We sell servo axes to machine builders and have our motors made under contract.
We need a gearless AC servo motor to turn ball screws, gearboxes and robot bases, 6,000 a year.

1. Output: 5 kW, 23.9 N m continuously at 2000 r/min and 71.6 N m at peak. It must reach 3000 r/min at reduced torque.
2. Duty: continuous at 40 °C, bolted to a steel plate of 550 x 550 x 30 mm. There is no air or coolant supply. Insulation to class F.
3. Supply: our cabinet drive gives three-phase 200 V, 28 A continuous and 84 A peak. The axis needs no holding without power.
4. Machine face: 180 mm square flange, four M12 on a 200 mm circle, pilot 114.3 mm h7 and 3.2 mm high. Shaft 35 mm h6, standing 79 mm out of the mounting face, with a 10 x 8 x 55 key and an M8 end thread.
5. Shaft load: 1470 N radially at the middle of the projecting shaft and 490 N pushing into the motor. Bearings must last 20,000 h without regreasing.
6. Room and handling: at most 300 mm behind the mounting face, and at most 28 kg.
7. Environment: IP65, with oil splashing on the output side.
8. Feedback: 2500 lines, 5 V, RS-422 on three pairs, with commutation signals at power-up. A fitter must be able to change it without disturbing the shaft's bearings.
9. Cables: our existing sets end in MS3108B22-22S (power) and MS3108B20-29S (feedback) elbow plugs.
10. Cost: works cost of 450 euros at most.
11. Maker: a motor works with its own press and machine shops. Its boring bars reach 101.6 mm, its dies free one finished piece a stroke, and it has no hand winders.

**Design reasoning**

**What the numbers ask for**

23.9 N m at 2000 r/min is 5.0 kW, and the peak is three times that. With no air or coolant, the heat must leave through the flange and the outside of the body. The shaft load hangs in front of the bearings, so the front bearing carries more than the 1470 N. The flange fixes the body at 180 mm square, and length is what I can still trade.

I start with the air gap. A rotor 92 mm across and 120 mm long has a volume of 0.80 litre. The rated torque then needs a shear of 23.9 / (2 x 0.00080) = 15 kPa at its surface, and the peak 45 kPa. The first is reasonable without forced cooling, so I keep these sizes, with a 94 mm stator bore and a 1 mm gap.

**Coils that no hand has to wind**

A distributed winding in many slots gives a smooth field, but its coils cross at the ends and somebody has to draw them in and shape them. The maker has no hand winders. I choose twelve teeth with one coil each, wound in place by a needle, and eight poles. The coils stand only 15.4 mm out of each end of the pack.

Each coil has 55 turns of 1.32 mm wire, and four coils in parallel make a phase. At 28 A a wire carries 7 A over 1.37 mm², or 5.1 A/mm². A coil's 17 m of wire has about 0.29 ohm when hot, so the copper loses 12 x 7² x 0.29 = 170 W.

I estimate 56 V between lines per 1000 r/min with warm magnets. At 28 A that gives √3 x 56 x 28 / 104.7 = 25.9 N m in the gap, and I allow 0.8 N m for drag. At 84 A the iron begins to saturate, and I expect about 72 N m at the shaft, a thin margin. At 3000 r/min the back EMF is 168 V warm and about 185 V cold, the latter less than a tenth under the 200 V supply. The drops in drive and winding have yet to be worked out.

Twelve teeth and eight poles cog 24 times a turn, every 15 degrees. I split the magnets into two rows and set them 7.5 degrees apart, so the main cogging of one row opposes the other's. One rotor sheet serves both rows, because its keying tab lies 3.75 degrees off a magnet rib and the second pack is turned over. An aramid wrap holds the magnets. At 3000 r/min each 47 g magnet pulls out with about 200 N, which puts some 14 MPa in the 0.3 mm wrap; aramid in epoxy bears about 500.

Both sheets are 0.5 mm electrical steel from progressive dies. The rotor sheet would fit in the stator's bore scrap, but the dies free one piece a stroke, so it gets its own strip. That costs about 85² x 120 mm³ of steel, 6.6 kg a motor.

**A frame the boring bar can reach**

A cast iron frame would be stiff and cheap, but the housing holds about 1.2 litres of metal: 3.2 kg in aluminium, 8.6 kg in iron. The extra 5.4 kg would take the motor past 28 kg. Extruded 6063 also gives the fins without machining, which the 450 euro limit calls for, and every housing is a sawn length of the same profile.

The bar reaches 101.6 mm, so I make the housing 203 mm long and bore the 165 mm stator seat from both ends, each half in one chucking with its shield register. The halves meet in a shallow relief.

The section is notched at the corners for the M12 flange bolts. The shield screws sit beside the notches, so the two grooves nearest each end of a face are only 3 mm deep. That leaves 1.6 mm over the M8 threads, and an 8 mm groove would cut into them.

The stator is shrunk in with 0.15 to 0.31 mm of grip. At 90 °C the aluminium outgrows the steel by 11.5e-6 x 165 x 70 = 0.13 mm, so little grip may remain. An M6 set screw therefore stands in a notch of the pack. At peak torque it would see 71.6 / 0.082 = 870 N if it held alone.

The shields are A380 die castings, since 6,000 a year pays for dies, and only the fits and seating faces are turned. The front flange is cored from its face, and eight M6 screws seat in the pockets. Eight M8 hold the rear shield.

**Shaft and bearings**

With bearing centres at 21.5 and 211 mm behind the face and the load 39.5 mm in front of it, the front bearing takes 1470 x 250.5 / 189.5 = 1940 N and the rear 470 N. With the 490 N of thrust, the front one's equivalent load is about 0.56 x 1940 + 2.1 x 490 = 2120 N. A 6308 with a rating of about 41 kN then gives 60,000 h at 2000 r/min, so grease will set the life. I buy bearings with non-contact seals and a 150 °C polyurea grease.

The 6308 is fixed between the shaft's collar and a circlip, and a steel retainer draws its outer ring into the shield. The rear 6206 slides against a 120 N wave washer, because housing and shaft grow differently. Fixing the front one keeps the output end in place as the shaft warms. A push into the motor goes through the circlip to the bearing, and from there to the retainer's four M5 screws, about 120 N each.

The shaft is C45. Bending at the circlip groove is 1470 x 49.5 / 5180 = 14 MPa, and peak torsion on 30 mm, the shaft less its keyway, is 13.5 MPa. Both are nominal. With notch factors of 4 and 2.5 they reach 56 and 34 MPa, against fatigue strengths of some 200 and 120 MPa. The seal's track is finished to Ra 0.4 µm, and its sprung lip faces the oil.

**Feedback and wiring**

A solid-shaft encoder on a coupling would still fit in 300 mm, but it adds a coupling and length. I buy a sealed hollow-shaft unit that slides on an 8 mm stub, held from turning by a sprung steel tether. A flat on the stub sets it near its zero, and the tether's slots trim 8 degrees each way.

The power socket cannot sit straight on the housing, since its solder cups reach 10 mm under its flange. They would end 5.5 mm above the winding's insulator, too close for 4.4 mm leads to turn. A die-cast pedestal gives the leads room to turn into an 18 mm hole with a grommet. Bare feet and lands on it pass through the gaskets, earth the socket's shell and set the squeeze. The fourth pin has its own earth lead to the rear shield. About 50 mm of slack lets the socket be lifted for soldering.

**Putting it together**

The stator is wound, wedged and varnished, then slid into the warm housing from the rear. Pedestal and power socket follow while both ends are open. The rotor is pressed into the front shield's bearing and secured with the circlip, and the pair is guided into the stator. Rear shield, oil seal and key come next, then the encoder, its cover and the plugs.

To change the encoder, a fitter removes four M4 screws, lifts the cover on its wire loop, unplugs the harness, unscrews the tether from the shield and loosens the hub. Direct current locks the rotor while the new unit is set to zero.

**Check against the brief**

1. Output: to be tested, the peak above all. Before the dies are cut, the field at 84 A must be worked out.
2. Duty: to be tested. I estimate 110 °C in the winding and 96 °C at the stub under the encoder, and the encoder is rated to 120 °C. Wire and slot liners are class F or better. Varnish and lead sleeves must be bought to match before class F is met.
3. Supply: 28 A and 84 A by estimate, to be tested. No brake is fitted, as allowed.
4. Machine face: met, to the sizes given. Of the 79 mm, 74.8 mm are 35 mm across, because the seal's 40 mm step ends 1 mm in front of the pilot.
5. Shaft load: met for the stresses above and for the rating life, 60,000 h. The 20,000 h without regreasing aren't shown yet: grease life is to be worked out at the bearings' heat and tested.
6. Length: met, 268 mm to the cover and about 270 mm over the encoder cable's clamp. Mass: planned at 24 kg, though my sum of the pieces is nearer 25.4 kg. Both are under 28 kg, to be weighed.
7. IP65: to be tested. The set screw's hole relies on thread lock and the label. The split-shell MS3108B plugs aren't sealed, so the buyer must be asked about sealed ones.
8. Feedback: met, by a unit with 2500 lines, 5 V, three RS-422 pairs and commutation signals at power-up, changed as above.
9. Cables: met for the plugs, with matching MS3102A sockets. The buyer has yet to confirm his sets' wiring.
10. Cost: not costed, which must be done before release. The extrusion, needle-wound teeth, die-cast shields and single rotor sheet serve it. The rotor's own strip works against it.
11. Maker's limits: met, though narrowly for the boring bar, which has to reach 101.5 of its 101.6 mm.

Two further points stay open. A push into the motor of more than 120 N overcomes the wave washer and moves the shaft through the bearing's play, about 0.12 mm warm and 0.16 mm cold. The 490 N of the brief will do so: either the buyer allows it, which is still to be asked, or the washer must press harder than that. There is also no temperature sensor in the winding, so overload protection rests on the drive. Unless the buyer confirms that it guards the winding, a sensor must be added.

design.py (build123d, millimetres) builds the pieces and their assembly, and ends with product, the parts list, where each made piece names the folder of its shop programs. Its other words: bodies: what moves as one, the first standing still; joins: how the copies of a body hold; joints: a tree, each at 0 in the pose drawn; cables: drawn only; order: each copy with the way it comes from, and how far; show: about six seconds of the product at work; stands: false if it is held, hung or bolted down; mounted: what a wall, door or bench holds; in_place: wound, tied or threaded where it sits; yearly: how many are made in a year; spec: the ratings, loads, sizes and flows of such a product; drives: what moves each axis; tolerances: datums, sizes and fits that matter, by piece. Part 1 of 3:

FILE: design.py
"""AC servo motor, 5 kW at 2000 r/min, 180 mm flange, 8 poles, 12 slots, with a 2500-line optical encoder.

The pieces share the motor's axes: z runs back along the shaft, y points to the plugs.
A name that ends in _AT is a depth behind the mounting face.
"""
import functools
import math

from build123d import *


# Screws: head diameter, head height, key, clearance hole, tap drill, pitch
CAP = {3: (5.5, 3, 2.5), 4: (7, 4, 3), 5: (8.5, 5, 4), 6: (10, 6, 5), 8: (13, 8, 6)}  # ISO 4762
PAN = {3: (5.6, 2.4), 4: (8, 3.1)}  # ISO 7045
SET_KEY = {3: 1.5, 6: 3}  # ISO 4026
LOCK_WASHER = {5: (8.8, 1.6), 8: (12.7, 2)}  # DIN 7980
BONDED_SEAL = (5.7, 9, 1)  # under the retainer's M5 screws
CLEAR = {3: 3.4, 4: 4.5, 5: 5.5, 6: 6.6, 8: 9}
TAP_DRILL = {3: 2.5, 4: 3.3, 5: 4.2, 6: 5, 8: 6.8}
PITCH = {3: 0.5, 4: 0.7, 5: 0.8, 6: 1, 8: 1.25}
DRILL_POINT = 118

# Die castings and fits
STOCK = 0.5  # on faces that are machined
DRAFT_OUT, DRAFT_IN, ROOT_R = 1.5, 3, 0.8
LEAD_IN, SMALL_LEAD_IN = 0.5, 0.3
SLIP, SPIGOT_PLAY = 0.015, 0.04  # play of the encoder's stub, and of the shields' spigots
BEARING_GRIP = 0.01  # k5 journals
GASKET_T, GASKET_GAP = 1, 0.8  # free and squeezed

# Flange and front shield
FRAME = 180
FLANGE_T, EAR_T, FLANGE_R = 18, 16, 20
BOLT_CIRCLE, BOLT_HOLE, BOLT_CHAMFER = 200, 13.5, 1  # for four M12
PILOT_D, PILOT_H = 114.3, 3.2
PILOT_RECESS, PILOT_RECESS_AT = (72, 106), 2.5
FRONT_WALL, FRONT_HUB_D, SEAL_WEB_D, FRONT_CHAMBER_D, FRONT_CHAMBER_AT = 6, 100, 54, 82, 7
RIB_T, FRONT_RIB_AT, FRONT_RIBS = 4, 17, 8
POCKET_AT, POCKET_WALL, POCKET_RING_D, BOLT_BOSS_D = 12.5, 3, 161, 24  # the flange is cored from the front
FRONT_SCREW_L, FRONT_SCREW_ROOM, FRONT_THREAD = 20, 13.2, 16  # M6
SPIGOT_D, SPIGOT_L, SPIGOT_BORE = 166, 8, 158  # both shields
ORING_BORE, ORING_CORD, ORING_GROOVE_D, ORING_GROOVE_W, ORING_LAND = 162, 2, 162.9, 2.65, 2.5

# Housing
HOUSING_L = 203
NOTCH, NOTCH_BEVEL = 57, 10  # the corners are open to here, for the flange bolts
BAND_W = 46
FIN_T, FIN_PITCH, FIN_TIP_R, GROOVE_R = 1.8, 8.3, 0.6, 2
GROOVE_DEPTHS = (3, 3, 8, 5)  # from the corner to the band
REED_PITCH, REED_R, REED_DEPTH, REED_EDGE = 1.4, 0.45, 0.35, 3  # fine ribs in the corners
FLANK_REEDS, BEVEL_REEDS = 12, 8
EXTRUDED_BORE, LEDGE_D = 162, 164  # the stator stops on the ledge
SEAT_RELIEF = (2.65, 0.2)  # at the ledge, and twice as wide in the middle, where the bores from both ends meet
TIE_CIRCLE, TIE_ANGLES = 188, (30, 60)  # shield screws, two at each corner
LEAD_HOLE_D, LEAD_HOLE_AT, GROMMET_BORE, GROMMET_FLANGE = 18, 199, 14, (22, 1.5)
SET_SCREW_L = 8  # M6; thread lock and the label over it seal its hole
LABEL = (30, 42, 0.2)
LABEL_R, LABEL_AT = 2.5, 117
REAR_AT = FLANGE_T + HOUSING_L

# Rear shield
REAR_T, REAR_CORNER_R = 8, 2
REAR_SCREW_L, REAR_THREAD = 25, 18  # M8
REAR_FLOOR, REAR_HUB_D, REAR_CHAMBER_D, REAR_HOLE_D, REAR_RIB_H = 4, 70, 51, 16, 8
REAR_RING, REAR_RING_H, REAR_RING_FLOOR = (69, 76.6), 4, 7.5  # centres the cover and carries the tether
TETHER_BOSS_D, SMALL_THREAD, SMALL_SCREW_L = 6.4, 6.5, 6  # M3
BOSS_D, COVER_BOSS_D, COVER_BOSS_H, COVER_THREAD = 10, 8, 8, 7.5
EARTH_R, EARTH_ANGLE, EARTH_BOSS_H, EARTH_THREAD, EARTH_SCREW_L = 64, -45, 12, 8, 10  # M5

# Encoder cover
BODY_L = 268
COVER_W, COVER_R, COVER_DRAFT = 84, 3, 1
COVER_WALL, COVER_FLOOR = 3.5, 2.5
COVER_RIB = (8, 3)  # one on each corner boss, to centre the cover on the shield's ring
PAD_W, PAD_Y = 42, 58
PAD_WALL, PAD_LEDGE, PAD_CLEAR_W, LEDGE_R = 5, 3, 24, 2.1  # two ledges keep the socket's screw holes blind
COVER_SCREW_XY, COVER_SCREW_L, COVER_CBORE_D, COVER_SEAT, COVER_BOSS_R = 34.5, 12, 8, 5, 7.5  # M4
COVER_AT = REAR_AT + REAR_T + GASKET_GAP
COVER_L = BODY_L - COVER_AT

# Pedestal
PEDESTAL_AT = 190
PEDESTAL_FOOT, PEDESTAL_TOP, PEDESTAL_H, PEDESTAL_R = (46, 61), 42, 26.4, 4
PEDESTAL_WALL, PEDESTAL_ROOF, PEDESTAL_COLUMN_D = 3, 3.5, 6.6
EARTH_FOOT, EARTH_FOOT_PITCH, LAND_D, LAND_ROOM = (3, 5.5), (10, 50), 5.6, 0.4  # bare feet and lands pass through the gaskets

# Sockets and plugs, MIL-DTL-5015: flange, screw pitch, coupling thread, rear shell, coupling ring,
# and how far the clamp's mouth stands off the socket's axis
SHELLS = {
    22: dict(flange=41.3, holes=31.75, thread=34.9, rear=33, ring=40.5, mouth=27, pin=3.6, pins=[(4, 7.5, 45)]),
    20: dict(flange=38.1, holes=29.36, thread=31.75, rear=30, ring=37.3, mouth=28.5, pin=1.6, pins=[(1, 0, 0), (5, 4.6, 90), (11, 9.4, 90)]),  # 17 pins in even rings
}
SOCKET_T, SOCKET_H, SOCKET_R, SOCKET_WALL, SOCKET_REAR, SOCKET_PLAY = 3, 22, 4, 2.2, 5, 1
INSERT_TOP, PIN_L, CUP_L, SHELL_KEY = 8, 10, 5, (3, 1)
UNEF_PITCH = 25.4 / 18
COUPLING_RING, SHELL_RING, KNURLS = (8.5, 26), (28, 34), 72
ELBOW_H, ELBOW_D, ELBOW_BORE, ELBOW_R, ELBOW_SPINE, ELBOW_LEDGE, ELBOW_SEAM = 71, 30, 19, 24, 21.2, 5, 0.3
ELBOW_BLEND_R, ELBOW_NECK_D, CAST_EDGE_R = 1.5, 29, 0.8
CLAMP_THREAD_D, CLAMP_THREAD_L, CLAMP_THREAD_SPARE = 30.2, 9.4, 2  # 1 3/16-18 UNEF, and the neck behind it
CLAMP_D, CLAMP_CORE_D, CLAMP_NUT_L, CLAMP_L, CLAMP_RIB, CLAMP_RIBS = 35, 33, 12.4, 24, 3, 6  # MS3057-12A
CLAMP_EAR_T, CLAMP_EAR, CLAMP_SCREW_X, CLAMP_SCREW_Z, CLAMP_SCREW_L = 4, (10.5, 17.3), 14, 18.6, 25
CLAMP_EYE, CLAMP_EYE_X = (2.8, 1.2), 17.8  # for locking wire
SADDLE_GAP, SADDLE_T, SADDLE_W, SADDLE_STRAP, SADDLE_BORE, SADDLE_ARCH, SADDLE_FLARE_R = 4.2, 5.7, 10.6, 7, 16, 3.5, 15
POWER_CLAMP_TURN, ENCODER_CLAMP_TURN = 18, -45
SLEEVE_FLANGE, SLEEVE_NECK = (27, 1.5), 6
POWER_CABLE_D, POWER_SLEEVE_D, POWER_SLEEVE_L, POWER_SLEEVE_LEAN = 13, 19, 56, 3
ENCODER_CABLE_D, ENCODER_SLEEVE_D, ENCODER_SLEEVE_L, ENCODER_SLEEVE_LEAN = 6.5, 20, 40, 6
POWER_SCREW_L, SOCKET_SCREW_L, SOCKET_THREAD = 35, 8, 5  # M3
POWER_SOCKET_Y = FRAME / 2 + PEDESTAL_H + 2 * GASKET_GAP
ENCODER_SOCKET_Y, ENCODER_SOCKET_AT = PAD_Y + GASKET_GAP, COVER_AT + COVER_L / 2

# Stator
SLOTS, SHEET_T, SHEETS = 12, 0.5, 240
STATOR_D, STATOR_BORE, STATOR_GRIP = 165, 94, 0.25  # the grip outlasts the housing's growth at full load
STATOR_BAND = 0.06  # plus or minus, on the blanked outside
TOOTH_W, SLOT_FROM, SLOT_TO, SLOT_R = 14, 49.5, 72, 1  # from: along the slot; to: along the tooth
NEEDLE_LANE = 4  # slot mouth, and the gap between two coils: the winding needle is 3 wide
STACK_PIN_D, STACK_PIN_R, WELD_NOTCH, WELDS = 4, 76, (6.6, 1), 6
LINER_T, LINER_CUFF = 0.25, 3
WEDGE_L, WEDGE_T, WEDGE_NOSE, WEDGE_PLAY, DIVIDER_T, DIVIDER_DRAFT, DIVIDER_ROOT_R = 140, 1.5, 2, 0.1, 2, 0.7, 0.5
INSULATOR_D, INSULATOR_T, INSULATOR_RING_T, PEG_L = 160, 2, 3, 3
FINGER_T, FINGER_R, FINGER_WALL = 5.5, 2.5, 2.5
LIP_FROM, LIP_W, LIP_H, FENCE_FROM, FENCE_W, FENCE_H, MOULD_DRAFT = 47.3, TOOTH_W, 12.5, 72.5, 30, 16, 1
WEDGE_FROM = SLOT_FROM + LINER_T
COIL_FROM, COIL_TO = WEDGE_FROM + WEDGE_T, SLOT_TO - LINER_T
STACK_L = SHEETS * SHEET_T
LINER_L = STACK_L + 2 * LINER_CUFF
STACK_MID_AT = FLANGE_T + HOUSING_L / 2
STACK_AT, STACK_END_AT = STACK_MID_AT - STACK_L / 2, STACK_MID_AT + STACK_L / 2

# Rotor
POLES, SKEW = 8, 7.5
CORE_D, CORE_SEAT_D, CORE_GRIP, CORE_RIB, CORE_TAB = 83, 45, 0.06, (1.6, 0.8), (5.9, 2)
CORE_BAND = 0.04  # plus or minus, on the punched bore
CORE_HOLE_D, CORE_HOLE_R, CORE_NOTCH, CORE_WELDS = 8, 32, (2, 0.6), 4
MAGNET_T, MAGNET_EDGE, MAGNET_ARC, WRAP_T = 4.2, 1.4, 42.5, 0.3
MAGNET_L = STACK_L / 2 - SHEET_T  # a sheet shorter than its pack, to go in between the balance rings
RING_D, RING_T, RING_GRIP, RING_HOLE_D, RING_HOLE_R, RING_HOLES = 88, 4, 0.1, 5, 35, 12
RING_SEAT_D, RING_SEAT_L = 48, 3.5  # the front ring passes over the core's seat to a step of its own
ROTOR_D = CORE_D + 2 * (MAGNET_T + WRAP_T)

# Bearings and seal: bore, outside, width. Both bearings have C3 clearance, non-contact seals and a polyurea grease for 150 C
FRONT_BEARING, FRONT_BEARING_AT = (40, 90, 23), 10  # 6308, fixed
REAR_BEARING, REAR_BEARING_AT = (30, 62, 16), 203  # 6206, slides against the wave washer
REAR_SEAT_D = REAR_BEARING[1] + 0.01  # the middle of 62 H6
CREEP_CORD, CREEP_GROOVE_D, CREEP_GROOVE_W = 1.5, 64.5, 2  # an O-ring in that seat keeps the outer ring from creeping round
BALL_PLAY = 0.05
SEAL, SEAL_SEAT_AT, SEAL_TRACK_D = (40, 62, 7), 5, 39.95  # h11: the bearing passes over the track without scoring it
WAVE_WASHER, WAVE_H, WAVE_PRESS = (52.3, 61.6, 0.7), 2.8, 0.15  # its room, and how far it is drawn into each seat
CIRCLIP_T, CIRCLIP_GROOVE_D, CIRCLIP_GROOVE_W, CIRCLIP_LUG, CIRCLIP_B, CIRCLIP_GAP, CIRCLIP_EYE = 1.75, 37.5, 1.85, 6, 4.4, 5.6, 2.5  # DIN 471
RETAINER, RETAINER_T, RETAINER_LOBE_R, RETAINER_NIP = (78, 100), 5, 9, 0.18
RETAINER_SCREW_R, RETAINER_SCREW_L, RETAINER_CBORE_D, RETAINER_SEAT_AT, RETAINER_CORED = 51, 35, 9.5, 4, 14  # M5
RETAINER_AT = FRONT_BEARING_AT + FRONT_BEARING[2]
WAVE_AT, CREEP_AT = REAR_BEARING_AT + REAR_BEARING[2], REAR_BEARING_AT + REAR_BEARING[2] / 2

# Shaft
SHAFT_D, SHAFT_OUT = 35, 79
KEY, KEY_FROM_END, KEYWAY_W, KEYWAY_DEPTH = (10, 8, 55), 6, 9.97, 5  # DIN 6885, P9
END_THREAD, SHOULDER_AT = 19, -PILOT_H - 1  # M8; a hub of any size stops clear of the pilot
END_CENTRE_D, END_RELIEF, END_DRILL = 12.2, (8.4, 6), 25  # DIN 332 D M8: the centre's seat lies outside the thread
COLLAR_D, REAR_COLLAR_D, NECK_D, STUB_D = 52, 37, 14, 8
NECK_AT, STUB_AT, SHAFT_END_AT = 220, 233, 260
STUB_FLAT = (7, 0.5)  # in line with the core's keyway: it clocks the encoder to the magnets
CENTRE_D, CENTRE_ANGLE, CENTRE_PILOT = 5.3, 60, (2.5, 6)  # DIN 332 A
CORE_KEYWAY = (6, 2.3)
RING_SEAT_AT = STACK_AT - RING_T
CORE_SEAT_AT, CORE_SEAT_END_AT = RING_SEAT_AT + RING_SEAT_L, STACK_END_AT + RING_T + 2

# Encoder: a sealed unit with its own bearings and a through hollow shaft, 8 H7
ENCODER_D, ENCODER_L, ENCODER_AT, ENCODER_GAP = 44, 18, 236, 0.5
ENCODER_PAD, ENCODER_THREAD = 7, 7.5  # two square pads, tapped M3, for the tether
HUB_D, HUB_RACE, HUB_COLLAR, HUB_SCREW_L, HUB_SCREW_ANGLES = 12, (20, 10), (16, 6), 4, (-90, 0)  # M3; the first screw marks the zero
HEADER, HEADER_Y, HEADER_WALL = (13.25, 5, 4.25), 18, 0.55  # 8 ways
HARNESS_PLUG, HARNESS_LATCH, HARNESS_PLAY = (11.25, 5.7, 3), (4, 1.2, 0.45), 0.1
HEADER_AT = ENCODER_AT + ENCODER_L
HUB_SCREW_AT = HEADER_AT + ENCODER_GAP + HUB_COLLAR[1] / 2

# Tether
TETHER_T, TETHER_BEND_R, TETHER_W, TETHER_H, TETHER_SPAN = 0.3, 1.8, 16, 18, 54  # span: inside the legs
TETHER_BORE, TETHER_CORNER_R, TETHER_TIP_R, TETHER_HOLE, TETHER_EDGE = 46, 17, 2, 3.2, 4.5
TETHER_OUTER_R, TETHER_TRIM = 32, 8  # degrees each way
TETHER_AT = REAR_AT + REAR_T + REAR_RING_H
PAD_SCREW_AT = ENCODER_AT + ENCODER_PAD / 2

# Earth lug, 6 mm2 for M5
LUG_HOLE, LUG_W, LUG_T, LUG_L, LUG_TUBE, LUG_BORE, LUG_BARREL = 5.3, 9.5, 1.7, 23, 5.5, 3.8, 8

BASE = (Align.CENTER, Align.CENTER, Align.MIN)
TOP = (Align.CENTER, Align.CENTER, Align.MAX)


def polar(radius, angle):
    return radius * math.cos(math.radians(angle)), radius * math.sin(math.radians(angle))


def lean(height, angle):
    return height * math.tan(math.radians(angle))


def square(pitch):
    return [(x * pitch / 2, y * pitch / 2) for x, y in ((1, 1), (-1, 1), (-1, -1), (1, -1))]


TIES = [polar(TIE_CIRCLE / 2, corner + a) for corner in range(0, 360, 90) for a in TIE_ANGLES]
BOLTS = [polar(BOLT_CIRCLE / 2, a) for a in range(45, 360, 90)]
RETAINER_SCREWS = [polar(RETAINER_SCREW_R, a) for a in range(45, 360, 90)]
COVER_SCREWS = square(2 * COVER_SCREW_XY)
EARTH = polar(EARTH_R, EARTH_ANGLE)
TETHER_OUTER = [polar(TETHER_OUTER_R, a) for a in (0, 180)]


def half_section(points, radius=0, rounded=()):
    """The sketch to revolve about z: (r, z) corners, those numbered in rounded with a radius."""
    with BuildSketch(Plane.XZ) as section:
        with BuildLine():
            Polyline(*points, close=True)
        make_face()
        if rounded:
            fillet([section.vertices().sort_by_distance((*points[k], 0))[0] for k in rounded], radius)
    return section.sketch


def ring_section(bore, outside, z0, z1):
    return half_section([(bore / 2, z0), (outside / 2, z0), (outside / 2, z1), (bore / 2, z1)])


def drill_depth(size, thread):
    """A blind hole goes three pitches deeper than its thread."""
    return round(thread + 3 * PITCH[size], 2)


@functools.cache
def tapped_hole(size, thread):
    """A blind tapped hole from z = 0 down, with the drill's point."""
    r, deep = TAP_DRILL[size] / 2, drill_depth(size, thread)
    with BuildPart() as hole:
        revolve(half_section([(0, 0), (size / 2, 0), (size / 2, -thread), (r, -thread), (r, -deep), (0, -deep - lean(r, 90 - DRILL_POINT / 2))]), Axis.Z)
    return hole.part


@functools.cache
def core_pin(size, depth):
    """The tapered lead that the die leaves for a drill, from z = 0 down."""
    r = size / 2 - STOCK / 2
    with BuildPart() as pin:
        Cone(r - lean(depth, DRAFT_IN), r, depth, align=TOP)
    return pin.part


def facing_front(x, y, z):
    return Location((x, y, z), (180, 0, 0))


def facing_up(x, y, z):
    return Location((x, y, z), (-90, 0, 0))


def radial(radius, angle, z):
    """Facing away from the axis."""
    return Rot(0, 0, angle) * Location((radius, 0, z), (0, 90, 0))


def body_outline(radius):
    """The square with notched corners that the housing and both shields share."""
    corner = [(FRAME / 2, NOTCH), (NOTCH + NOTCH_BEVEL, NOTCH), (NOTCH, NOTCH + NOTCH_BEVEL), (NOTCH, FRAME / 2)]
    with BuildSketch() as outline:
        Polygon(*[Vector(p).rotate(Axis.Z, a) for a in range(0, 360, 90) for p in corner], align=None)
        if radius:
            fillet(outline.vertices(), radius)
    return outline.sketch


def spigot_cut(seat, way):
    """What the lathe takes from round a shield's spigot, which stands on z = seat and points along way."""
    r, g, far = (SPIGOT_D - SPIGOT_PLAY) / 2, ORING_GROOVE_D / 2, FRAME
    steps = [(far, 0), (r, 0), (r, ORING_LAND), (g, ORING_LAND), (g, ORING_LAND + ORING_GROOVE_W), (r, ORING_LAND + ORING_GROOVE_W),
             (r, SPIGOT_L - LEAD_IN), (r - LEAD_IN, SPIGOT_L), (SPIGOT_BORE / 2 - 1, SPIGOT_L), (SPIGOT_BORE / 2 - 1, SPIGOT_L + 1), (far, SPIGOT_L + 1)]
    return half_section([(x, seat + way * z) for x, z in steps])


# ---- Frame


def housing_section():
    fins = [NOTCH - k * FIN_PITCH for k in range(len(GROOVE_DEPTHS))]  # outer face of each fin
    grooves = zip([f - FIN_T for f in fins], [*fins[1:], BAND_W / 2], GROOVE_DEPTHS)
    proud = REED_R - REED_DEPTH
    flank = [(FRAME / 2 - REED_EDGE - k * REED_PITCH, NOTCH + proud) for k in range(FLANK_REEDS)]
    bevel = Vector(1, 1).normalized() * proud + Vector(1, 1) * (NOTCH + NOTCH_BEVEL / 2)
    reeds = [*flank, *[(y, x) for x, y in flank], *[bevel + Vector(1, -1).normalized() * REED_PITCH * (k - (BEVEL_REEDS - 1) / 2) for k in range(BEVEL_REEDS)]]
    with BuildSketch() as section:
        add(body_outline(0))
        for outer, inner, depth in grooves:
            with PolarLocations(0, 4):
                with Locations(*[(side * (outer + inner) / 2, FRAME / 2) for side in (1, -1)]):
                    RectangleRounded(outer - inner, 2 * depth, GROOVE_R, mode=Mode.SUBTRACT)
        fillet([v for v in section.vertices() if max(abs(v.X), abs(v.Y)) > FRAME / 2 - FIN_TIP_R], FIN_TIP_R)
        fillet([v for v in section.vertices() if math.isclose(abs(v.X) + abs(v.Y), 2 * NOTCH + NOTCH_BEVEL)], GROOVE_R)
        with PolarLocations(0, 4):
            with Locations(*reeds):
                Circle(REED_R, mode=Mode.SUBTRACT)
        Circle(EXTRUDED_BORE / 2, mode=Mode.SUBTRACT)
    return section.sketch


def make_housing():
    """Origin in the front end face. The stator goes in from the rear, up to a ledge."""
    stack, middle, stack_end, register = STACK_AT - FLANGE_T, STACK_MID_AT - FLANGE_T, STACK_END_AT - FLANGE_T, SPIGOT_L + 1
    wide, seat, ledge, (relief, deep) = SPIGOT_D / 2, STATOR_D / 2, LEDGE_D / 2, SEAT_RELIEF
    with BuildPart() as housing:
        extrude(housing_section(), HOUSING_L)
        revolve(half_section([(0, 0), (wide + LEAD_IN, 0), (wide, 2 * LEAD_IN), (wide, register), (ledge, register), (ledge, stack), (seat, stack), (seat, stack_end + 1),
                              (wide, stack_end + 2), (wide, HOUSING_L - 2 * LEAD_IN), (wide + LEAD_IN, HOUSING_L), (0, HOUSING_L)]), Axis.Z, mode=Mode.SUBTRACT)
        for z0, z1 in ((stack, stack + relief), (middle - relief, middle + relief)):
            revolve(ring_section(LEDGE_D, STATOR_D + 2 * deep, z0, z1), Axis.Z, mode=Mode.SUBTRACT)
        with Locations(*[facing_front(x, y, 0) for x, y in TIES]):
            add(tapped_hole(6, FRONT_THREAD), mode=Mode.SUBTRACT)
        with Locations(*[(x, y, HOUSING_L) for x, y in TIES]):
            add(tapped_hole(8, REAR_THREAD), mode=Mode.SUBTRACT)
        with BuildSketch(Plane.ZX.offset(FRAME / 2)):  # through the top wall
            with Locations((LEAD_HOLE_AT - FLANGE_T, 0)):
                Circle(LEAD_HOLE_D / 2)
            with Locations((STACK_MID_AT - FLANGE_T, 0)):
                Circle(6 / 2)
        extrude(amount=-(FRAME - STATOR_D), mode=Mode.SUBTRACT)
        with Locations(*[facing_up(x, FRAME / 2, PEDESTAL_AT - FLANGE_T + z) for x, z in square(SHELLS[22]["holes"])]):
            add(tapped_hole(3, SOCKET_THREAD), mode=Mode.SUBTRACT)
        with Locations(facing_up(0, FRAME / 2, LEAD_HOLE_AT - FLANGE_T)):
            Cone(LEAD_HOLE_D / 2, LEAD_HOLE_D / 2 + LEAD_IN, LEAD_IN, align=TOP, mode=Mode.SUBTRACT)
    return housing.part


def flange_pockets():
    """Four pockets in the mounting face, with ribs between them to the bolts' bosses. The shield screws seat on their floors."""
    deep = POCKET_AT + STOCK
    slope, width = lean(deep, DRAFT_IN), FRAME - 2 * POCKET_WALL
    with BuildPart() as pockets:
        with BuildSketch():
            RectangleRounded(width, width, FLANGE_R - POCKET_WALL)
        extrude(amount=deep, taper=DRAFT_IN)
        with Locations(*TIES):
            Cone(FRONT_SCREW_ROOM / 2, FRONT_SCREW_ROOM / 2 - slope, deep, align=BASE)
        for spots, d in (([(0, 0)], POCKET_RING_D), (BOLTS, BOLT_BOSS_D)):
            with Locations(*spots):
                Cone(d / 2, d / 2 + slope, deep, align=BASE, mode=Mode.SUBTRACT)
        with BuildSketch():
            with PolarLocations(BOLT_CIRCLE / 2, 4, 45):
                Rectangle(3 * FLANGE_R, RIB_T)
        extrude(amount=deep, taper=-DRAFT_IN, mode=Mode.SUBTRACT)
        fillet([e for e in pockets.edges() if e.bounding_box().size.Z > deep / 2 and abs(abs(e.center().X) - abs(e.center().Y)) < 2 * RIB_T], 1)
        fillet(pockets.edges().group_by(Axis.Z)[-1], ROOT_R)
    return pockets.part


@functools.cache
def front_shield_casting():
    """Origin in the mounting face. The dies part at the back of the ears."""
    face, pilot, foot, tip, hub_end = -STOCK, -PILOT_H - STOCK, FLANGE_T + STOCK, FLANGE_T + SPIGOT_L + STOCK, RETAINER_AT + STOCK
    seat, seal, web = FRONT_BEARING[1] / 2 - STOCK, SEAL[1] / 2 - STOCK, SEAL_WEB_D / 2 - STOCK
    shoulder, web_from = FRONT_BEARING_AT + STOCK, SEAL_SEAT_AT - STOCK
    inner, outer = (d / 2 for d in PILOT_RECESS)
    with BuildPart() as casting:
        with BuildSketch(Plane.XY.offset(EAR_T)):
            RectangleRounded(FRAME, FRAME, FLANGE_R)
        extrude(amount=face - EAR_T, taper=DRAFT_OUT)
        extrude(Pos(0, 0, EAR_T) * body_outline(FIN_TIP_R), foot - EAR_T, taper=DRAFT_OUT)
        r = PILOT_D / 2 + STOCK
        revolve(half_section([(0, pilot), (r, pilot), (r + lean(PILOT_H, DRAFT_IN), face), (0, face)]), Axis.Z)
        r = SPIGOT_D / 2 + STOCK
        revolve(half_section([(0, foot), (r + lean(SPIGOT_L, DRAFT_IN), foot), (r, tip), (PILOT_D / 2, tip), (PILOT_D / 2, hub_end), (0, hub_end)]), Axis.Z)
        slope = lean(hub_end - FRONT_WALL, DRAFT_IN)
        rim = SPIGOT_BORE / 2 - lean(tip - FRONT_WALL, DRAFT_IN)
        revolve(half_section([(FRONT_HUB_D / 2 + slope, FRONT_WALL), (rim, FRONT_WALL), (rim + slope, hub_end), (FRONT_HUB_D / 2, hub_end)], 2, (0, 1)), Axis.Z, mode=Mode.SUBTRACT)
        with BuildSketch(Plane.XY.offset(FRONT_RIB_AT)):
            with PolarLocations((FRONT_HUB_D + SPIGOT_BORE) / 4, FRONT_RIBS):
                Rectangle((SPIGOT_BORE - FRONT_HUB_D) / 2 + 2, RIB_T)
        extrude(amount=FRONT_WALL - 1 - FRONT_RIB_AT, taper=-DRAFT_IN)
        fillet(casting.edges(Select.NEW), ROOT_R)
        with Locations(*[(x, y, hub_end) for x, y in RETAINER_SCREWS]):
            Cone(BOSS_D / 2 + slope / 2, BOSS_D / 2, hub_end - FRONT_WALL + 1, align=TOP)
        fillet([e for e in casting.edges(Select.NEW) if e.center().Z < hub_end - ROOT_R], ROOT_R)
        with Locations(*[place for x, y in RETAINER_SCREWS for place in (Pos(x, y, hub_end), facing_front(x, y, PILOT_RECESS_AT))]):
            add(core_pin(CLEAR[5], RETAINER_CORED), mode=Mode.SUBTRACT)
        with Locations(*[facing_front(x, y, pilot) for x, y in RETAINER_SCREWS]):
            add(core_pin(RETAINER_CBORE_D, PILOT_RECESS_AT - pilot), mode=Mode.SUBTRACT)
        add(Pos(0, 0, face) * flange_pockets(), mode=Mode.SUBTRACT)
        slope = lean(PILOT_RECESS_AT - pilot, 2 * DRAFT_IN)
        revolve(half_section([(inner + slope, PILOT_RECESS_AT), (outer - slope, PILOT_RECESS_AT), (outer, pilot), (inner, pilot)], 1, (0, 1)), Axis.Z, mode=Mode.SUBTRACT)
        revolve(half_section([(0, pilot), (seal, pilot), (seal - lean(web_from - pilot, DRAFT_IN), web_from), (web - lean(FRONT_CHAMBER_AT - web_from, DRAFT_IN), web_from),
                              (web, FRONT_CHAMBER_AT), (FRONT_CHAMBER_D / 2 - lean(shoulder - FRONT_CHAMBER_AT, DRAFT_IN), FRONT_CHAMBER_AT), (FRONT_CHAMBER_D / 2, shoulder),
                              (seat - lean(hub_end - shoulder, 2), shoulder), (seat, hub_end), (0, hub_end)], 1, (2, 5, 7)), Axis.Z, mode=Mode.SUBTRACT)
        with Locations(*[(x, y, face) for x, y in BOLTS]):
            Cone(BOLT_HOLE / 2 - STOCK / 2, BOLT_HOLE / 2 - STOCK / 2 - lean(EAR_T - face, DRAFT_IN), EAR_T - face, align=BASE, mode=Mode.SUBTRACT)
        with Locations(*[(x, y, EAR_T) for x, y in BOLTS]):  # the chamfers are cast
            Cone(BOLT_HOLE / 2 - BOLT_CHAMFER, BOLT_HOLE / 2 + BOLT_CHAMFER, 2 * BOLT_CHAMFER, align=TOP, mode=Mode.SUBTRACT)
    return casting.part


def make_front_shield():
    pilot, seat, seal, web = PILOT_D / 2, FRONT_BEARING[1] / 2, SEAL[1] / 2, SEAL_WEB_D / 2
    hub_end, clear = RETAINER_AT - RETAINER_NIP, -PILOT_H - 1
    with BuildPart() as shield:
        add(front_shield_casting())
        revolve(half_section([(0, clear), (FRAME, clear), (FRAME, 0), (pilot, 0), (pilot, LEAD_IN - PILOT_H), (pilot - LEAD_IN, -PILOT_H), (seal + LEAD_IN, -PILOT_H),
                              (seal, 2 * LEAD_IN - PILOT_H), (seal, SEAL_SEAT_AT), (web, SEAL_SEAT_AT), (web, FRONT_BEARING_AT), (seat, FRONT_BEARING_AT),
                              (seat, hub_end - LEAD_IN), (seat + LEAD_IN, hub_end), (SPIGOT_BORE / 2, hub_end), (SPIGOT_BORE / 2, hub_end + 1), (0, hub_end + 1)]), Axis.Z, mode=Mode.SUBTRACT)
        revolve(spigot_cut(FLANGE_T, 1), Axis.Z, mode=Mode.SUBTRACT)
        with Locations(*[facing_front(x, y, 0) for x, y in BOLTS]):
            Hole(BOLT_HOLE / 2)
        with Locations(*[facing_front(x, y, 0) for x, y in TIES]):
            Hole(CLEAR[6] / 2)
        with Locations(*[facing_front(x, y, -PILOT_H) for x, y in RETAINER_SCREWS]):
            CounterBoreHole(CLEAR[5] / 2, RETAINER_CBORE_D / 2, PILOT_H + RETAINER_SEAT_AT)
    return shield.part


@functools.cache
def rear_shield_casting():
    """Origin in the face that seats on the housing. The dies part at that face."""
    face, back, tip, ring_top = -STOCK, REAR_T + STOCK / 2, -SPIGOT_L - STOCK, REAR_T + REAR_RING_H + STOCK
    hub_end, spring = REAR_BEARING_AT - REAR_AT - STOCK, WAVE_AT + WAVE_H - REAR_AT - STOCK
    seat, hole = REAR_BEARING[1] / 2 - STOCK, REAR_HOLE_D / 2
    inner, outer = REAR_RING[0] / 2, REAR_RING[1] / 2 + STOCK
    with BuildPart() as casting:
        extrude(Pos(0, 0, face) * body_outline(REAR_CORNER_R), back - face, taper=DRAFT_OUT)
        r = SPIGOT_D / 2 + STOCK
        revolve(half_section([(0, face), (r + lean(SPIGOT_L, DRAFT_IN), face), (r, tip), (REAR_HUB_D / 2 + 2, tip), (REAR_HUB_D / 2 + 2, hub_end), (0, hub_end)]), Axis.Z)
        revolve(half_section([(0, back), (outer + lean(REAR_RING_H, DRAFT_IN), back), (outer, ring_top), (0, ring_top)]), Axis.Z)
        slope = lean(REAR_FLOOR - hub_end, DRAFT_IN)
        rim = SPIGOT_BORE / 2 - lean(REAR_FLOOR - tip, DRAFT_IN)
        revolve(half_section([(REAR_HUB_D / 2 + slope, REAR_FLOOR), (rim, REAR_FLOOR), (rim + slope, hub_end), (REAR_HUB_D / 2, hub_end)], 2, (0, 1)), Axis.Z, mode=Mode.SUBTRACT)
        revolve(half_section([(0, REAR_RING_FLOOR), (inner - lean(ring_top - REAR_RING_FLOOR, DRAFT_IN), REAR_RING_FLOOR), (inner, ring_top), (0, ring_top)], 1, (1,)), Axis.Z, mode=Mode.SUBTRACT)
        with BuildSketch(Plane.XY.offset(REAR_FLOOR - REAR_RIB_H + 1)):
            with PolarLocations((REAR_HUB_D + SPIGOT_BORE) / 4, 8):
                Rectangle((SPIGOT_BORE - REAR_HUB_D) / 2 + 2, RIB_T)
        extrude(amount=REAR_RIB_H, taper=-DRAFT_IN)
        fillet(casting.edges(Select.NEW), ROOT_R)
        for spots, d, high in ((COVER_SCREWS, COVER_BOSS_D, COVER_BOSS_H), ([EARTH], BOSS_D, EARTH_BOSS_H)):
            with Locations(*[(x, y, REAR_FLOOR - high) for x, y in spots]):
                Cone(d / 2, d / 2 + lean(high + 1, DRAFT_OUT), high + 1, align=BASE)
            fillet(casting.edges(Select.NEW), ROOT_R)
        with Locations(facing_front(*EARTH, REAR_FLOOR - EARTH_BOSS_H)):
            add(core_pin(TAP_DRILL[5], EARTH_THREAD + 2), mode=Mode.SUBTRACT)
        with BuildSketch(Plane.XY.offset(ring_top)):  # the tether's bosses run out into the ring
            with PolarLocations(TETHER_OUTER_R, 2):
                Circle(TETHER_BOSS_D / 2)
                Rectangle(TETHER_EDGE, TETHER_BOSS_D, align=(Align.MIN, Align.CENTER))
        extrude(amount=REAR_RING_FLOOR - 1 - ring_top, taper=-DRAFT_IN)
        fillet([e for e in casting.edges(Select.NEW) if e.center().Z < ring_top - ROOT_R], ROOT_R)
        revolve(half_section([(0, hub_end), (seat, hub_end), (seat - lean(spring - hub_end, 2), spring), (REAR_CHAMBER_D / 2, spring),
                              (REAR_CHAMBER_D / 2 - lean(REAR_FLOOR - spring, 2 * DRAFT_IN), REAR_FLOOR), (hole, REAR_FLOOR),
                              (hole + lean(REAR_RING_FLOOR - REAR_FLOOR, 2 * DRAFT_IN), REAR_RING_FLOOR), (0, REAR_RING_FLOOR)], 1, (2, 4)), Axis.Z, mode=Mode.SUBTRACT)
    return casting.part


def make_rear_shield():
    hub_end, spring, ring_top = REAR_BEARING_AT - REAR_AT, WAVE_AT + WAVE_H - REAR_AT, REAR_T + REAR_RING_H
    seat, ring, groove = REAR_SEAT_D / 2, REAR_RING[1] / 2, CREEP_AT - REAR_AT
    with BuildPart() as shield:
        add(rear_shield_casting())
        revolve(spigot_cut(0, -1), Axis.Z, mode=Mode.SUBTRACT)
        revolve(half_section([(0, spring), (seat, spring), (seat, hub_end + LEAD_IN), (seat + LEAD_IN, hub_end), (REAR_HUB_D, hub_end), (REAR_HUB_D, hub_end - 1), (0, hub_end - 1)]), Axis.Z, mode=Mode.SUBTRACT)
        revolve(ring_section(REAR_CHAMBER_D, CREEP_GROOVE_D, groove - CREEP_GROOVE_W / 2, groove + CREEP_GROOVE_W / 2), Axis.Z, mode=Mode.SUBTRACT)
        revolve(half_section([(0, ring_top), (ring - LEAD_IN, ring_top), (ring, ring_top - LEAD_IN), (ring, REAR_T), (FRAME, REAR_T), (FRAME, ring_top + 1), (0, ring_top + 1)]), Axis.Z, mode=Mode.SUBTRACT)
        with Locations(*TIES):
            Hole(CLEAR[8] / 2)
        with Locations(*[(x, y, REAR_T) for x, y in COVER_SCREWS]):
            add(tapped_hole(4, COVER_THREAD), mode=Mode.SUBTRACT)
        with Locations(*[(x, y, ring_top) for x, y in TETHER_OUTER]):
            add(tapped_hole(3, SMALL_THREAD), mode=Mode.SUBTRACT)
        with Locations(facing_front(*EARTH, REAR_FLOOR - EARTH_BOSS_H)):
            add(tapped_hole(5, EARTH_THREAD), mode=Mode.SUBTRACT)
    return shield.part


def cover_outline(extra=0):
    with BuildSketch() as outline:
        Rectangle(COVER_W, COVER_W)
        Rectangle(PAD_W, PAD_Y + extra, align=(Align.CENTER, Align.MIN))
        fillet(outline.vertices(), COVER_R)
    return outline.sketch


def cover_room():
    wall, boss, pad, roof = COVER_W / 2 - COVER_WALL, COVER_SCREW_XY - COVER_BOSS_R, PAD_W / 2 - COVER_WALL, PAD_Y - PAD_WALL
    half = [(boss, -wall, COVER_R), (boss, -boss, COVER_BOSS_R), (wall, -boss, COVER_R), (wall, boss, COVER_R), (boss, boss, COVER_BOSS_R), (boss, wall, COVER_R), (pad, wall, COVER_R),
            (pad, roof - PAD_LEDGE, LEDGE_R), (PAD_CLEAR_W / 2, roof - PAD_LEDGE, ROOT_R), (PAD_CLEAR_W / 2, roof, LEDGE_R)]
    corners = [*half, *[(-x, y, radius) for x, y, radius in reversed(half)]]
    with BuildSketch() as room:
        with BuildLine():
            FilletPolyline(*[corner[:2] for corner in corners], radius=[corner[2] for corner in corners], close=True)
        make_face()
    return room.sketch


@functools.cache
def encoder_cover_casting():
    """Origin in the open face, where the dies part."""
    with BuildPart() as casting:
        extrude(cover_outline(STOCK + lean(COVER_L, COVER_DRAFT)), COVER_L, taper=COVER_DRAFT)
        extrude(cover_room(), COVER_L - COVER_FLOOR, mode=Mode.SUBTRACT)
        draft(casting.faces().filter_by(Axis.Z, reverse=True).filter_by(lambda f: f.bounding_box().max.Z < COVER_L - 1), Plane.XY, -DRAFT_OUT)
        fillet(casting.faces().filter_by(Plane.XY).sort_by(Axis.Z)[1].edges(), 1)
        with BuildSketch():
            with PolarLocations(COVER_W / 2 - COVER_WALL + COVER_RIB[0] / 2, 4, 45):
                SlotOverall(*COVER_RIB)
        extrude(amount=COVER_L - COVER_FLOOR + 1, taper=-DRAFT_OUT)
        with Locations(*[(x, y, COVER_SEAT) for x, y in COVER_SCREWS]):
            Cone(COVER_CBORE_D / 2, COVER_CBORE_D / 2 + lean(COVER_L - COVER_SEAT, DRAFT_OUT), COVER_L - COVER_SEAT, align=BASE, mode=Mode.SUBTRACT)
        fillet(casting.edges(Select.LAST).group_by(Axis.Z)[0], LEAD_IN)
    return casting.part


def make_encoder_cover():
    with BuildPart() as cover:
        add(encoder_cover_casting())
        split(bisect_by=Plane.ZX.offset(PAD_Y), keep=Keep.BOTTOM)
        with BuildSketch(Plane.ZX.offset(PAD_Y)):
            with Locations((COVER_L / 2, 0)):
                Circle((SHELLS[20]["rear"] + SOCKET_PLAY) / 2)
        extrude(amount=-PAD_WALL - 2 * PAD_LEDGE, mode=Mode.SUBTRACT)
        with Locations(*[facing_up(x, PAD_Y, COVER_L / 2 + z) for x, z in square(SHELLS[20]["holes"])]):
            add(tapped_hole(3, SOCKET_THREAD), mode=Mode.SUBTRACT)
        with Locations(*COVER_SCREWS):
            Hole(CLEAR[4] / 2)
    return cover.part


def earth_feet():
    with BuildSketch() as feet:
        with GridLocations(*EARTH_FOOT_PITCH, 2, 2):
            RectangleRounded(*EARTH_FOOT, ROOT_R)
    return feet.sketch


def pedestal_room():
    with BuildPart() as room:
        for rise in (0, PEDESTAL_H - PEDESTAL_ROOF):
            with BuildSketch(Plane.XY.offset(rise)):
                w, l = (foot + (PEDESTAL_TOP - foot) * rise / PEDESTAL_H - 2 * PEDESTAL_WALL for foot in PEDESTAL_FOOT)
                RectangleRounded(w, l, PEDESTAL_R / 2)
        loft()
        fillet(room.edges().group_by(Axis.Z)[-1], 1)
        extrude(earth_feet(), PEDESTAL_H - PEDESTAL_ROOF, taper=-DRAFT_IN, mode=Mode.SUBTRACT)  # a rib over each foot
    return room.part


@functools.cache
def pedestal_casting():
    """Origin in the middle of the foot, z up, y along the motor. The dies part at the foot.

    Four feet stand on the housing and four lands carry the socket, metal to metal: they earth both, and set the gaskets' squeeze.
    """
    roof, pitch = PEDESTAL_H - PEDESTAL_ROOF, SHELLS[22]["holes"]
    with BuildPart() as casting:
        with BuildSketch():
            RectangleRounded(*PEDESTAL_FOOT, PEDESTAL_R)
        with BuildSketch(Plane.XY.offset(PEDESTAL_H)):
            RectangleRounded(PEDESTAL_TOP, PEDESTAL_TOP, PEDESTAL_R)
        loft()
        add(pedestal_room(), mode=Mode.SUBTRACT)
        with BuildSketch():  # a column under each screw, tied to the side wall
            with Locations(*[(x + math.copysign(PEDESTAL_WALL / 4, x), y) for x, y in square(pitch)]):
                SlotCenterToCenter(PEDESTAL_WALL / 2, PEDESTAL_COLUMN_D - 1)
        extrude(amount=roof + 1, taper=-DRAFT_OUT)
        extrude(earth_feet(), -GASKET_GAP, taper=DRAFT_IN)
        with Locations(*[(x, y, PEDESTAL_H) for x, y in square(pitch)]):
            Cone(LAND_D / 2, LAND_D / 2 - lean(GASKET_GAP, DRAFT_IN), GASKET_GAP, align=BASE)
        r = (SHELLS[22]["rear"] + SOCKET_PLAY) / 2
        with Locations((0, 0, roof)):
            Cone(r, r + lean(PEDESTAL_ROOF, 2 * DRAFT_IN), PEDESTAL_ROOF, align=BASE, mode=Mode.SUBTRACT)
    return casting.part


def make_pedestal():
    with BuildPart() as pedestal:
        add(pedestal_casting())
        with Locations(*square(SHELLS[22]["holes"])):
            Hole(CLEAR[3] / 2)
    return pedestal.part


def make_pedestal_gasket():
    pitch = SHELLS[22]["holes"]
    with BuildPart() as gasket:
        with BuildSketch():
            RectangleRounded(*PEDESTAL_FOOT, PEDESTAL_R)
            RectangleRounded(pitch - PEDESTAL_COLUMN_D - 3, EARTH_FOOT_PITCH[1] + EARTH_FOOT[1] + LAND_ROOM, PEDESTAL_R, mode=Mode.SUBTRACT)
            with Locations(*square(pitch)):
                Circle(CLEAR[3] / 2, mode=Mode.SUBTRACT)
        extrude(amount=GASKET_T)
    return gasket.part


def socket_gasket(shell, hole):
    s = SHELLS[shell]
    with BuildPart() as gasket:
        with BuildSketch():
            RectangleRounded(s["flange"], s["flange"], SOCKET_R)
            Circle((s["rear"] + SOCKET_PLAY) / 2, mode=Mode.SUBTRACT)
            with Locations(*square(s["holes"])):
                Circle(hole / 2, mode=Mode.SUBTRACT)
        extrude(amount=GASKET_T)
    return gasket.part


def make_power_socket_gasket():
    return socket_gasket(22, LAND_D + LAND_ROOM)


def make_encoder_socket_gasket():
    return socket_gasket(20, CLEAR[3])


def make_cover_gasket():
    with BuildPart() as gasket:
        with BuildSketch():
            add(cover_outline())
            add(cover_room(), mode=Mode.SUBTRACT)
            with Locations(*COVER_SCREWS):
                Circle(CLEAR[4] / 2, mode=Mode.SUBTRACT)
        extrude(amount=GASKET_T)
    return gasket.part


def make_rating_label():
    with BuildPart() as label:
        with BuildSketch():
            RectangleRounded(LABEL[0], LABEL[1], LABEL_R)
        extrude(amount=LABEL[2])
    return label.part


def make_bearing_retainer():
    with BuildPart() as retainer:
        with BuildSketch() as plate:
            Circle(RETAINER[1] / 2)
            with Locations(*RETAINER_SCREWS):
                Circle(RETAINER_LOBE_R)
            fillet([v for v in plate.vertices() if math.isclose(math.hypot(v.X, v.Y), RETAINER[1] / 2) and abs(v.Y) > 1], RETAINER_LOBE_R)
            Circle(RETAINER[0] / 2, mode=Mode.SUBTRACT)
            with Locations(*RETAINER_SCREWS):
                Circle(5 / 2, mode=Mode.SUBTRACT)
        extrude(amount=RETAINER_T)
    return retainer.part


# ---- Stator. Teeth stand on the x and y axes; a slot is drawn about +x and turned half a pitch.

HALF_PITCH = 180 / SLOTS


def slot_half_width(r, lining=0):
    return lean(r, HALF_PITCH) - (TOOTH_W / 2 + lining) / math.cos(math.radians(HALF_PITCH))


def slot_sketch(lining=0):
    """Each half of the floor is square to its tooth."""
    start, end = SLOT_FROM + lining, SLOT_TO - lining
    tip, root = (start, slot_half_width(start, lining)), Vector(end, -TOOTH_W / 2 - lining).rotate(Axis.Z, HALF_PITCH)
    with BuildSketch() as slot:
        Polygon((tip[0], -tip[1]), (root.X, -root.Y), (end / math.cos(math.radians(HALF_PITCH)), 0), (root.X, root.Y), tip, align=None)
        fillet(slot.vertices(), SLOT_R - lining)
    return slot.sketch

def coil_build(r):
    """How thick a coil may be wound at r along its tooth, to leave the needle's lane."""
    return lean(r, HALF_PITCH) - NEEDLE_LANE / 2 / math.cos(math.radians(HALF_PITCH)) - TOOTH_W / 2 - LINER_T


def make_stator_lamination():
    with BuildPart() as sheet:
        with BuildSketch():
            Circle((STATOR_D + STATOR_GRIP) / 2)
            Circle(STATOR_BORE / 2, mode=Mode.SUBTRACT)
            with PolarLocations(0, SLOTS, HALF_PITCH):
                add(slot_sketch(), mode=Mode.SUBTRACT)
                Rectangle(SLOT_TO, NEEDLE_LANE, align=(Align.MIN, Align.CENTER), mode=Mode.SUBTRACT)
            with PolarLocations(STATOR_D / 2, WELDS, 90):  # the set screw stands in the top one
                Rectangle(2 * WELD_NOTCH[1], WELD_NOTCH[0], mode=Mode.SUBTRACT)
            with PolarLocations(STACK_PIN_R, WELDS):
                Circle(STACK_PIN_D / 2, mode=Mode.SUBTRACT)
        extrude(amount=SHEET_T)
    return sheet.part


def make_slot_liner():
    """Folded under the tooth tips, and standing out of both ends of the pack, for the creepage path from wire to iron."""
    with BuildPart() as liner:
        with BuildSketch():
            add(slot_sketch())
            add(slot_sketch(LINER_T), mode=Mode.SUBTRACT)
            Rectangle(COIL_FROM, NEEDLE_LANE, align=(Align.MIN, Align.CENTER), mode=Mode.SUBTRACT)
        extrude(amount=LINER_L)
    return liner.part


def make_slot_wedge():
    """Pushed in once the coils are wound: its foot shuts the slot, and its fin stands in the needle's lane and parts the two phases."""
    with BuildPart() as wedge:
        for rise in (0, WEDGE_T):
            with BuildSketch(Plane.XY.offset(rise)) as face:
                Rectangle(WEDGE_L - 2 * lean(WEDGE_T - rise, MOULD_DRAFT), 2 * (slot_half_width(WEDGE_FROM + rise, LINER_T) - SLOT_R * (1 - rise / WEDGE_T)) - WEDGE_PLAY)
                chamfer(face.vertices(), WEDGE_NOSE)
        loft()
        with BuildSketch(Plane.XY.offset(WEDGE_T)):
            SlotOverall(WEDGE_L - WEDGE_NOSE, DIVIDER_T)
        extrude(amount=COIL_TO / math.cos(math.radians(HALF_PITCH)) - COIL_FROM - 3 * WEDGE_PLAY, taper=DIVIDER_DRAFT)
        fillet(wedge.faces().filter_by(Plane.XY).sort_by(Axis.Z)[1].inner_wires()[0].edges(), DIVIDER_ROOT_R)
    return wedge.part


def finger_hollows():
    with BuildPart() as hollows:
        with BuildSketch():
            with PolarLocations((LIP_FROM + INSULATOR_T + FENCE_FROM) / 2, SLOTS):
                RectangleRounded(FENCE_FROM - LIP_FROM - 2 * INSULATOR_T, TOOTH_W - 2 * FINGER_WALL, 1)
        extrude(amount=FINGER_T - FINGER_WALL, taper=2 * MOULD_DRAFT)
    return hollows.part


def make_end_insulator():
    """Lies on the end of the pack: a finger on each tooth, with a lip and a fence that keep the coil."""
    with BuildPart() as insulator:
        with BuildSketch():
            Circle(INSULATOR_D / 2)
            RegularPolygon(FENCE_FROM, SLOTS, major_radius=False, rotation=HALF_PITCH, mode=Mode.SUBTRACT)
        extrude(amount=INSULATOR_RING_T)
        for k in range(SLOTS):
            with BuildSketch(Plane.YZ.rotated((0, 0, k * 2 * HALF_PITCH)).offset(LIP_FROM + 1)) as finger:
                Rectangle(TOOTH_W, FINGER_T, align=(Align.CENTER, Align.MIN))
                fillet(finger.vertices().group_by(Axis.Y)[-1], FINGER_R)
            extrude(amount=FENCE_FROM - LIP_FROM)
        for start, wide, high in ((LIP_FROM, LIP_W, LIP_H), (FENCE_FROM, FENCE_W, FENCE_H)):
            with BuildSketch():
                with PolarLocations(start + INSULATOR_T / 2, SLOTS):
                    Rectangle(INSULATOR_T, wide)
            extrude(amount=high, taper=MOULD_DRAFT)
        add(finger_hollows(), mode=Mode.SUBTRACT)
        with PolarLocations(STACK_PIN_R, 2):
            Cone(STACK_PIN_D / 2 - 0.3, STACK_PIN_D / 2 - 0.1, PEG_L, align=TOP)
    return insulator.part


def make_coil():
    """55 turns of one 1.32 mm wire, laid round one tooth by the needle; z points out along the tooth, y along the pack."""
    window, length, corner = TOOTH_W + 2 * LINER_T, STACK_L + 2 * FINGER_T, FINGER_R + LINER_T
    with BuildPart() as coil:
        for r in (COIL_FROM, COIL_TO):
            build = coil_build(r)
            with BuildSketch(Plane.XY.offset(r)):
                RectangleRounded(window + 2 * build, length + 2 * build, corner + build)
        loft()
        with BuildSketch():
            RectangleRounded(window, length, corner)
        extrude(amount=SLOT_TO, mode=Mode.SUBTRACT)
    return coil.part


# ---- Rotor. The keyways face -y.

SHAFT_STEPS = [  # diameter, from, to, chamfer at the end that points away from the collar
    (SHAFT_D, -SHAFT_OUT, SHOULDER_AT, 1),
    (FRONT_BEARING[0] + BEARING_GRIP, SHOULDER_AT, RETAINER_AT, 1),
    (COLLAR_D, RETAINER_AT, RING_SEAT_AT, 0),
    (RING_SEAT_D, RING_SEAT_AT, CORE_SEAT_AT, SMALL_LEAD_IN),
    (CORE_SEAT_D, CORE_SEAT_AT, CORE_SEAT_END_AT, 1),
    (REAR_COLLAR_D, CORE_SEAT_END_AT, REAR_BEARING_AT, LEAD_IN),
    (REAR_BEARING[0] + BEARING_GRIP, REAR_BEARING_AT, NECK_AT, 1),
    (NECK_D, NECK_AT, STUB_AT, LEAD_IN),
    (STUB_D - SLIP, STUB_AT, SHAFT_END_AT, LEAD_IN),
]
KEY_AT = -SHAFT_OUT + KEY_FROM_END + KEY[2] / 2


def shaft_profile():
    """(r, z) corners from the output end to the encoder end."""
    points = []
    for d, z0, z1, edge in SHAFT_STEPS:
        r = d / 2
        points += [(r, z0), (r, z1)] if not edge else [(r - edge, z0), (r, z0 + edge), (r, z1)] if z0 < RETAINER_AT else [(r, z0), (r, z1 - edge), (r - edge, z1)]
    return points


def end_centre():
    """The output end's centre hole: seat, relief and tap drill."""
    mouth, relief, core, point = END_CENTRE_D / 2, END_RELIEF[0] / 2, TAP_DRILL[8] / 2, 90 - DRILL_POINT / 2
    steps = [(0, 0), (mouth, 0), (relief, lean(mouth - relief, 90 - CENTRE_ANGLE / 2)), (relief, END_RELIEF[1]),
             (core, END_RELIEF[1] + lean(relief - core, point)), (core, END_DRILL), (0, END_DRILL + lean(core, point))]
    return half_section([(r, z - SHAFT_OUT) for r, z in steps])


def make_shaft():
    """Origin in the mounting face."""
    with BuildPart() as shaft:
        revolve(half_section([(0, -SHAFT_OUT), *shaft_profile(), (0, SHAFT_END_AT)]), Axis.Z)
        revolve(ring_section(SEAL_TRACK_D, COLLAR_D, SHOULDER_AT, FRONT_BEARING_AT), Axis.Z, mode=Mode.SUBTRACT)
        revolve(ring_section(CIRCLIP_GROOVE_D, COLLAR_D, FRONT_BEARING_AT - CIRCLIP_GROOVE_W, FRONT_BEARING_AT), Axis.Z, mode=Mode.SUBTRACT)
        with BuildSketch(Plane.XZ.offset(SHAFT_D / 2 - KEYWAY_DEPTH)):
            with Locations((0, KEY_AT)):
                SlotCenterToCenter(KEY[2] - KEY[0], KEYWAY_W, rotation=90)
        extrude(amount=KEYWAY_DEPTH, mode=Mode.SUBTRACT)
        with BuildSketch(Plane.XZ.offset(CORE_SEAT_D / 2 - CORE_KEYWAY[1])):  # open to the rear
            SlotCenterPoint((0, (STACK_AT + CORE_SEAT_END_AT) / 2), (0, STACK_AT), CORE_KEYWAY[0])
        extrude(amount=COLLAR_D / 2, mode=Mode.SUBTRACT)
        with Locations(facing_front(0, 0, -SHAFT_OUT)):
            add(tapped_hole(8, END_THREAD), mode=Mode.SUBTRACT)
        revolve(end_centre(), Axis.Z, mode=Mode.SUBTRACT)
        with Locations((0, STUB_FLAT[1] - STUB_D / 2, SHAFT_END_AT)):
            Box(STUB_D, STUB_D, STUB_FLAT[0], align=(Align.CENTER, Align.MAX, Align.MAX), mode=Mode.SUBTRACT)
        r, floor = CENTRE_PILOT[0] / 2, SHAFT_END_AT - CENTRE_PILOT[1]
        revolve(half_section([(0, SHAFT_END_AT), (CENTRE_D / 2, SHAFT_END_AT), (r, SHAFT_END_AT - lean(CENTRE_D / 2 - r, 90 - CENTRE_ANGLE / 2)), (r, floor),
                              (0, floor - lean(r, 90 - DRILL_POINT / 2))]), Axis.Z, mode=Mode.SUBTRACT)
    return shaft.part


def make_rotor_lamination():
    """The ribs lie half the skew off the tab, so that the second pack, turned over, is skewed against the first.

    Each pack is welded along the notches under its magnets."""
    bore = (CORE_SEAT_D - CORE_GRIP) / 2
    with BuildPart() as sheet:
        with BuildSketch():
            Circle(CORE_D / 2)
            with PolarLocations(CORE_D / 2, POLES, SKEW / 2):
                Rectangle(2 * CORE_RIB[1], CORE_RIB[0])
            with PolarLocations(CORE_D / 2, CORE_WELDS, SKEW / 2 + 180 / POLES):
                Rectangle(2 * CORE_NOTCH[1], CORE_NOTCH[0], mode=Mode.SUBTRACT)
            with PolarLocations(CORE_HOLE_R, POLES, 180 / POLES):
                Circle(CORE_HOLE_D / 2, mode=Mode.SUBTRACT)
            Circle(bore, mode=Mode.SUBTRACT)
            with Locations((0, -CORE_SEAT_D / 2)):
                Rectangle(CORE_TAB[0], 2 * CORE_TAB[1])
        extrude(amount=SHEET_T)
    return sheet.part


def make_magnet():
    """Crowned, thick in the middle and thin at the edges, for a sinusoidal field."""
    r, half = CORE_D / 2, MAGNET_ARC / 2
    with BuildPart() as magnet:
        with BuildSketch():
            with BuildLine():
                ThreePointArc(polar(r, -half), (r, 0), polar(r, half))
                ThreePointArc(polar(r + MAGNET_EDGE, -half), (r + MAGNET_T, 0), polar(r + MAGNET_EDGE, half))
                for a in (half, -half):
                    Line(polar(r, a), polar(r + MAGNET_EDGE, a))
            make_face()
        extrude(amount=MAGNET_L)
    return magnet.part


def make_rotor_wrap():
    with BuildPart() as wrap:
        revolve(ring_section(ROTOR_D - 2 * WRAP_T, ROTOR_D, 0, STACK_L), Axis.Z)
    return wrap.part


def balance_ring(seat):
    """The chamfer leads, toward the front. The holes take balancing putty."""
    with BuildPart() as ring:
        Cylinder(RING_D / 2, RING_T, align=BASE)
        Hole((seat - RING_GRIP) / 2)
        chamfer(ring.edges().filter_by(GeomType.CIRCLE).group_by(Edge.radius)[0].sort_by(Axis.Z)[0], LEAD_IN)
        with PolarLocations(RING_HOLE_R, RING_HOLES):
            Hole(RING_HOLE_D / 2)
    return ring.part


def make_front_balance_ring():
    return balance_ring(RING_SEAT_D)


def make_rear_balance_ring():
    return balance_ring(CORE_SEAT_D)


# ---- Encoder


def tether_leg(plane, corners):
    """The side of a bent leg: (along, up, radius) corners on that plane."""
    with BuildSketch(plane) as side:
        with BuildLine():
            Polyline(*[corner[:2] for corner in corners], close=True)
        make_face()
        for x, y, radius in corners:
            if radius:
                fillet(side.vertices().sort_by_distance((x, y, 0))[0], radius)
    return side.sketch


def make_tether():
    """Origin under the ears. A ring on four upright leaves: those on x stand on the shield and give along x, those on y carry
    the encoder and give along y, and all four are stiff against turning. The slots trim the encoder onto its zero."""
    t, tight, wide = TETHER_T, TETHER_BEND_R, TETHER_BEND_R + TETHER_T
    ring, inner, outer, ear = TETHER_SPAN / 2 - tight, TETHER_SPAN / 2, TETHER_SPAN / 2 + t, TETHER_OUTER_R + TETHER_EDGE
    screw = PAD_SCREW_AT - TETHER_AT
    knee = [(inner, TETHER_H, tight), (ring - 1, TETHER_H, 0), (ring - 1, TETHER_H + t, 0), (outer, TETHER_H + t, wide)]
    with BuildPart() as tether:
        extrude(tether_leg(Plane.XZ, [*knee, (outer, t, tight), (ear, t, 0), (ear, 0, 0), (inner, 0, wide)]), TETHER_W / 2, both=True)
        fillet(tether.edges().filter_by(Axis.Z).group_by(Axis.X)[-1], TETHER_TIP_R)
        with BuildSketch():
            SlotArc(Edge.make_circle(TETHER_OUTER_R, start_angle=-TETHER_TRIM, end_angle=TETHER_TRIM), TETHER_HOLE)
        extrude(amount=t, mode=Mode.SUBTRACT)
        extrude(tether_leg(Plane.YZ, [*knee, (outer, screw - TETHER_EDGE, 0), (inner, screw - TETHER_EDGE, 0)]), TETHER_W / 2, both=True)
        fillet(tether.edges(Select.LAST).filter_by(Axis.Y).group_by(Axis.Z)[0], TETHER_TIP_R)
        with Locations(facing_up(0, outer, screw)):
            Hole(TETHER_HOLE / 2, t)
        add(tether.part.rotate(Axis.Z, 180))
        with BuildSketch(Plane.XY.offset(TETHER_H)):
            RectangleRounded(2 * ring, 2 * ring, TETHER_CORNER_R)
            Circle(TETHER_BORE / 2, mode=Mode.SUBTRACT)
        extrude(amount=t)
    return tether.part
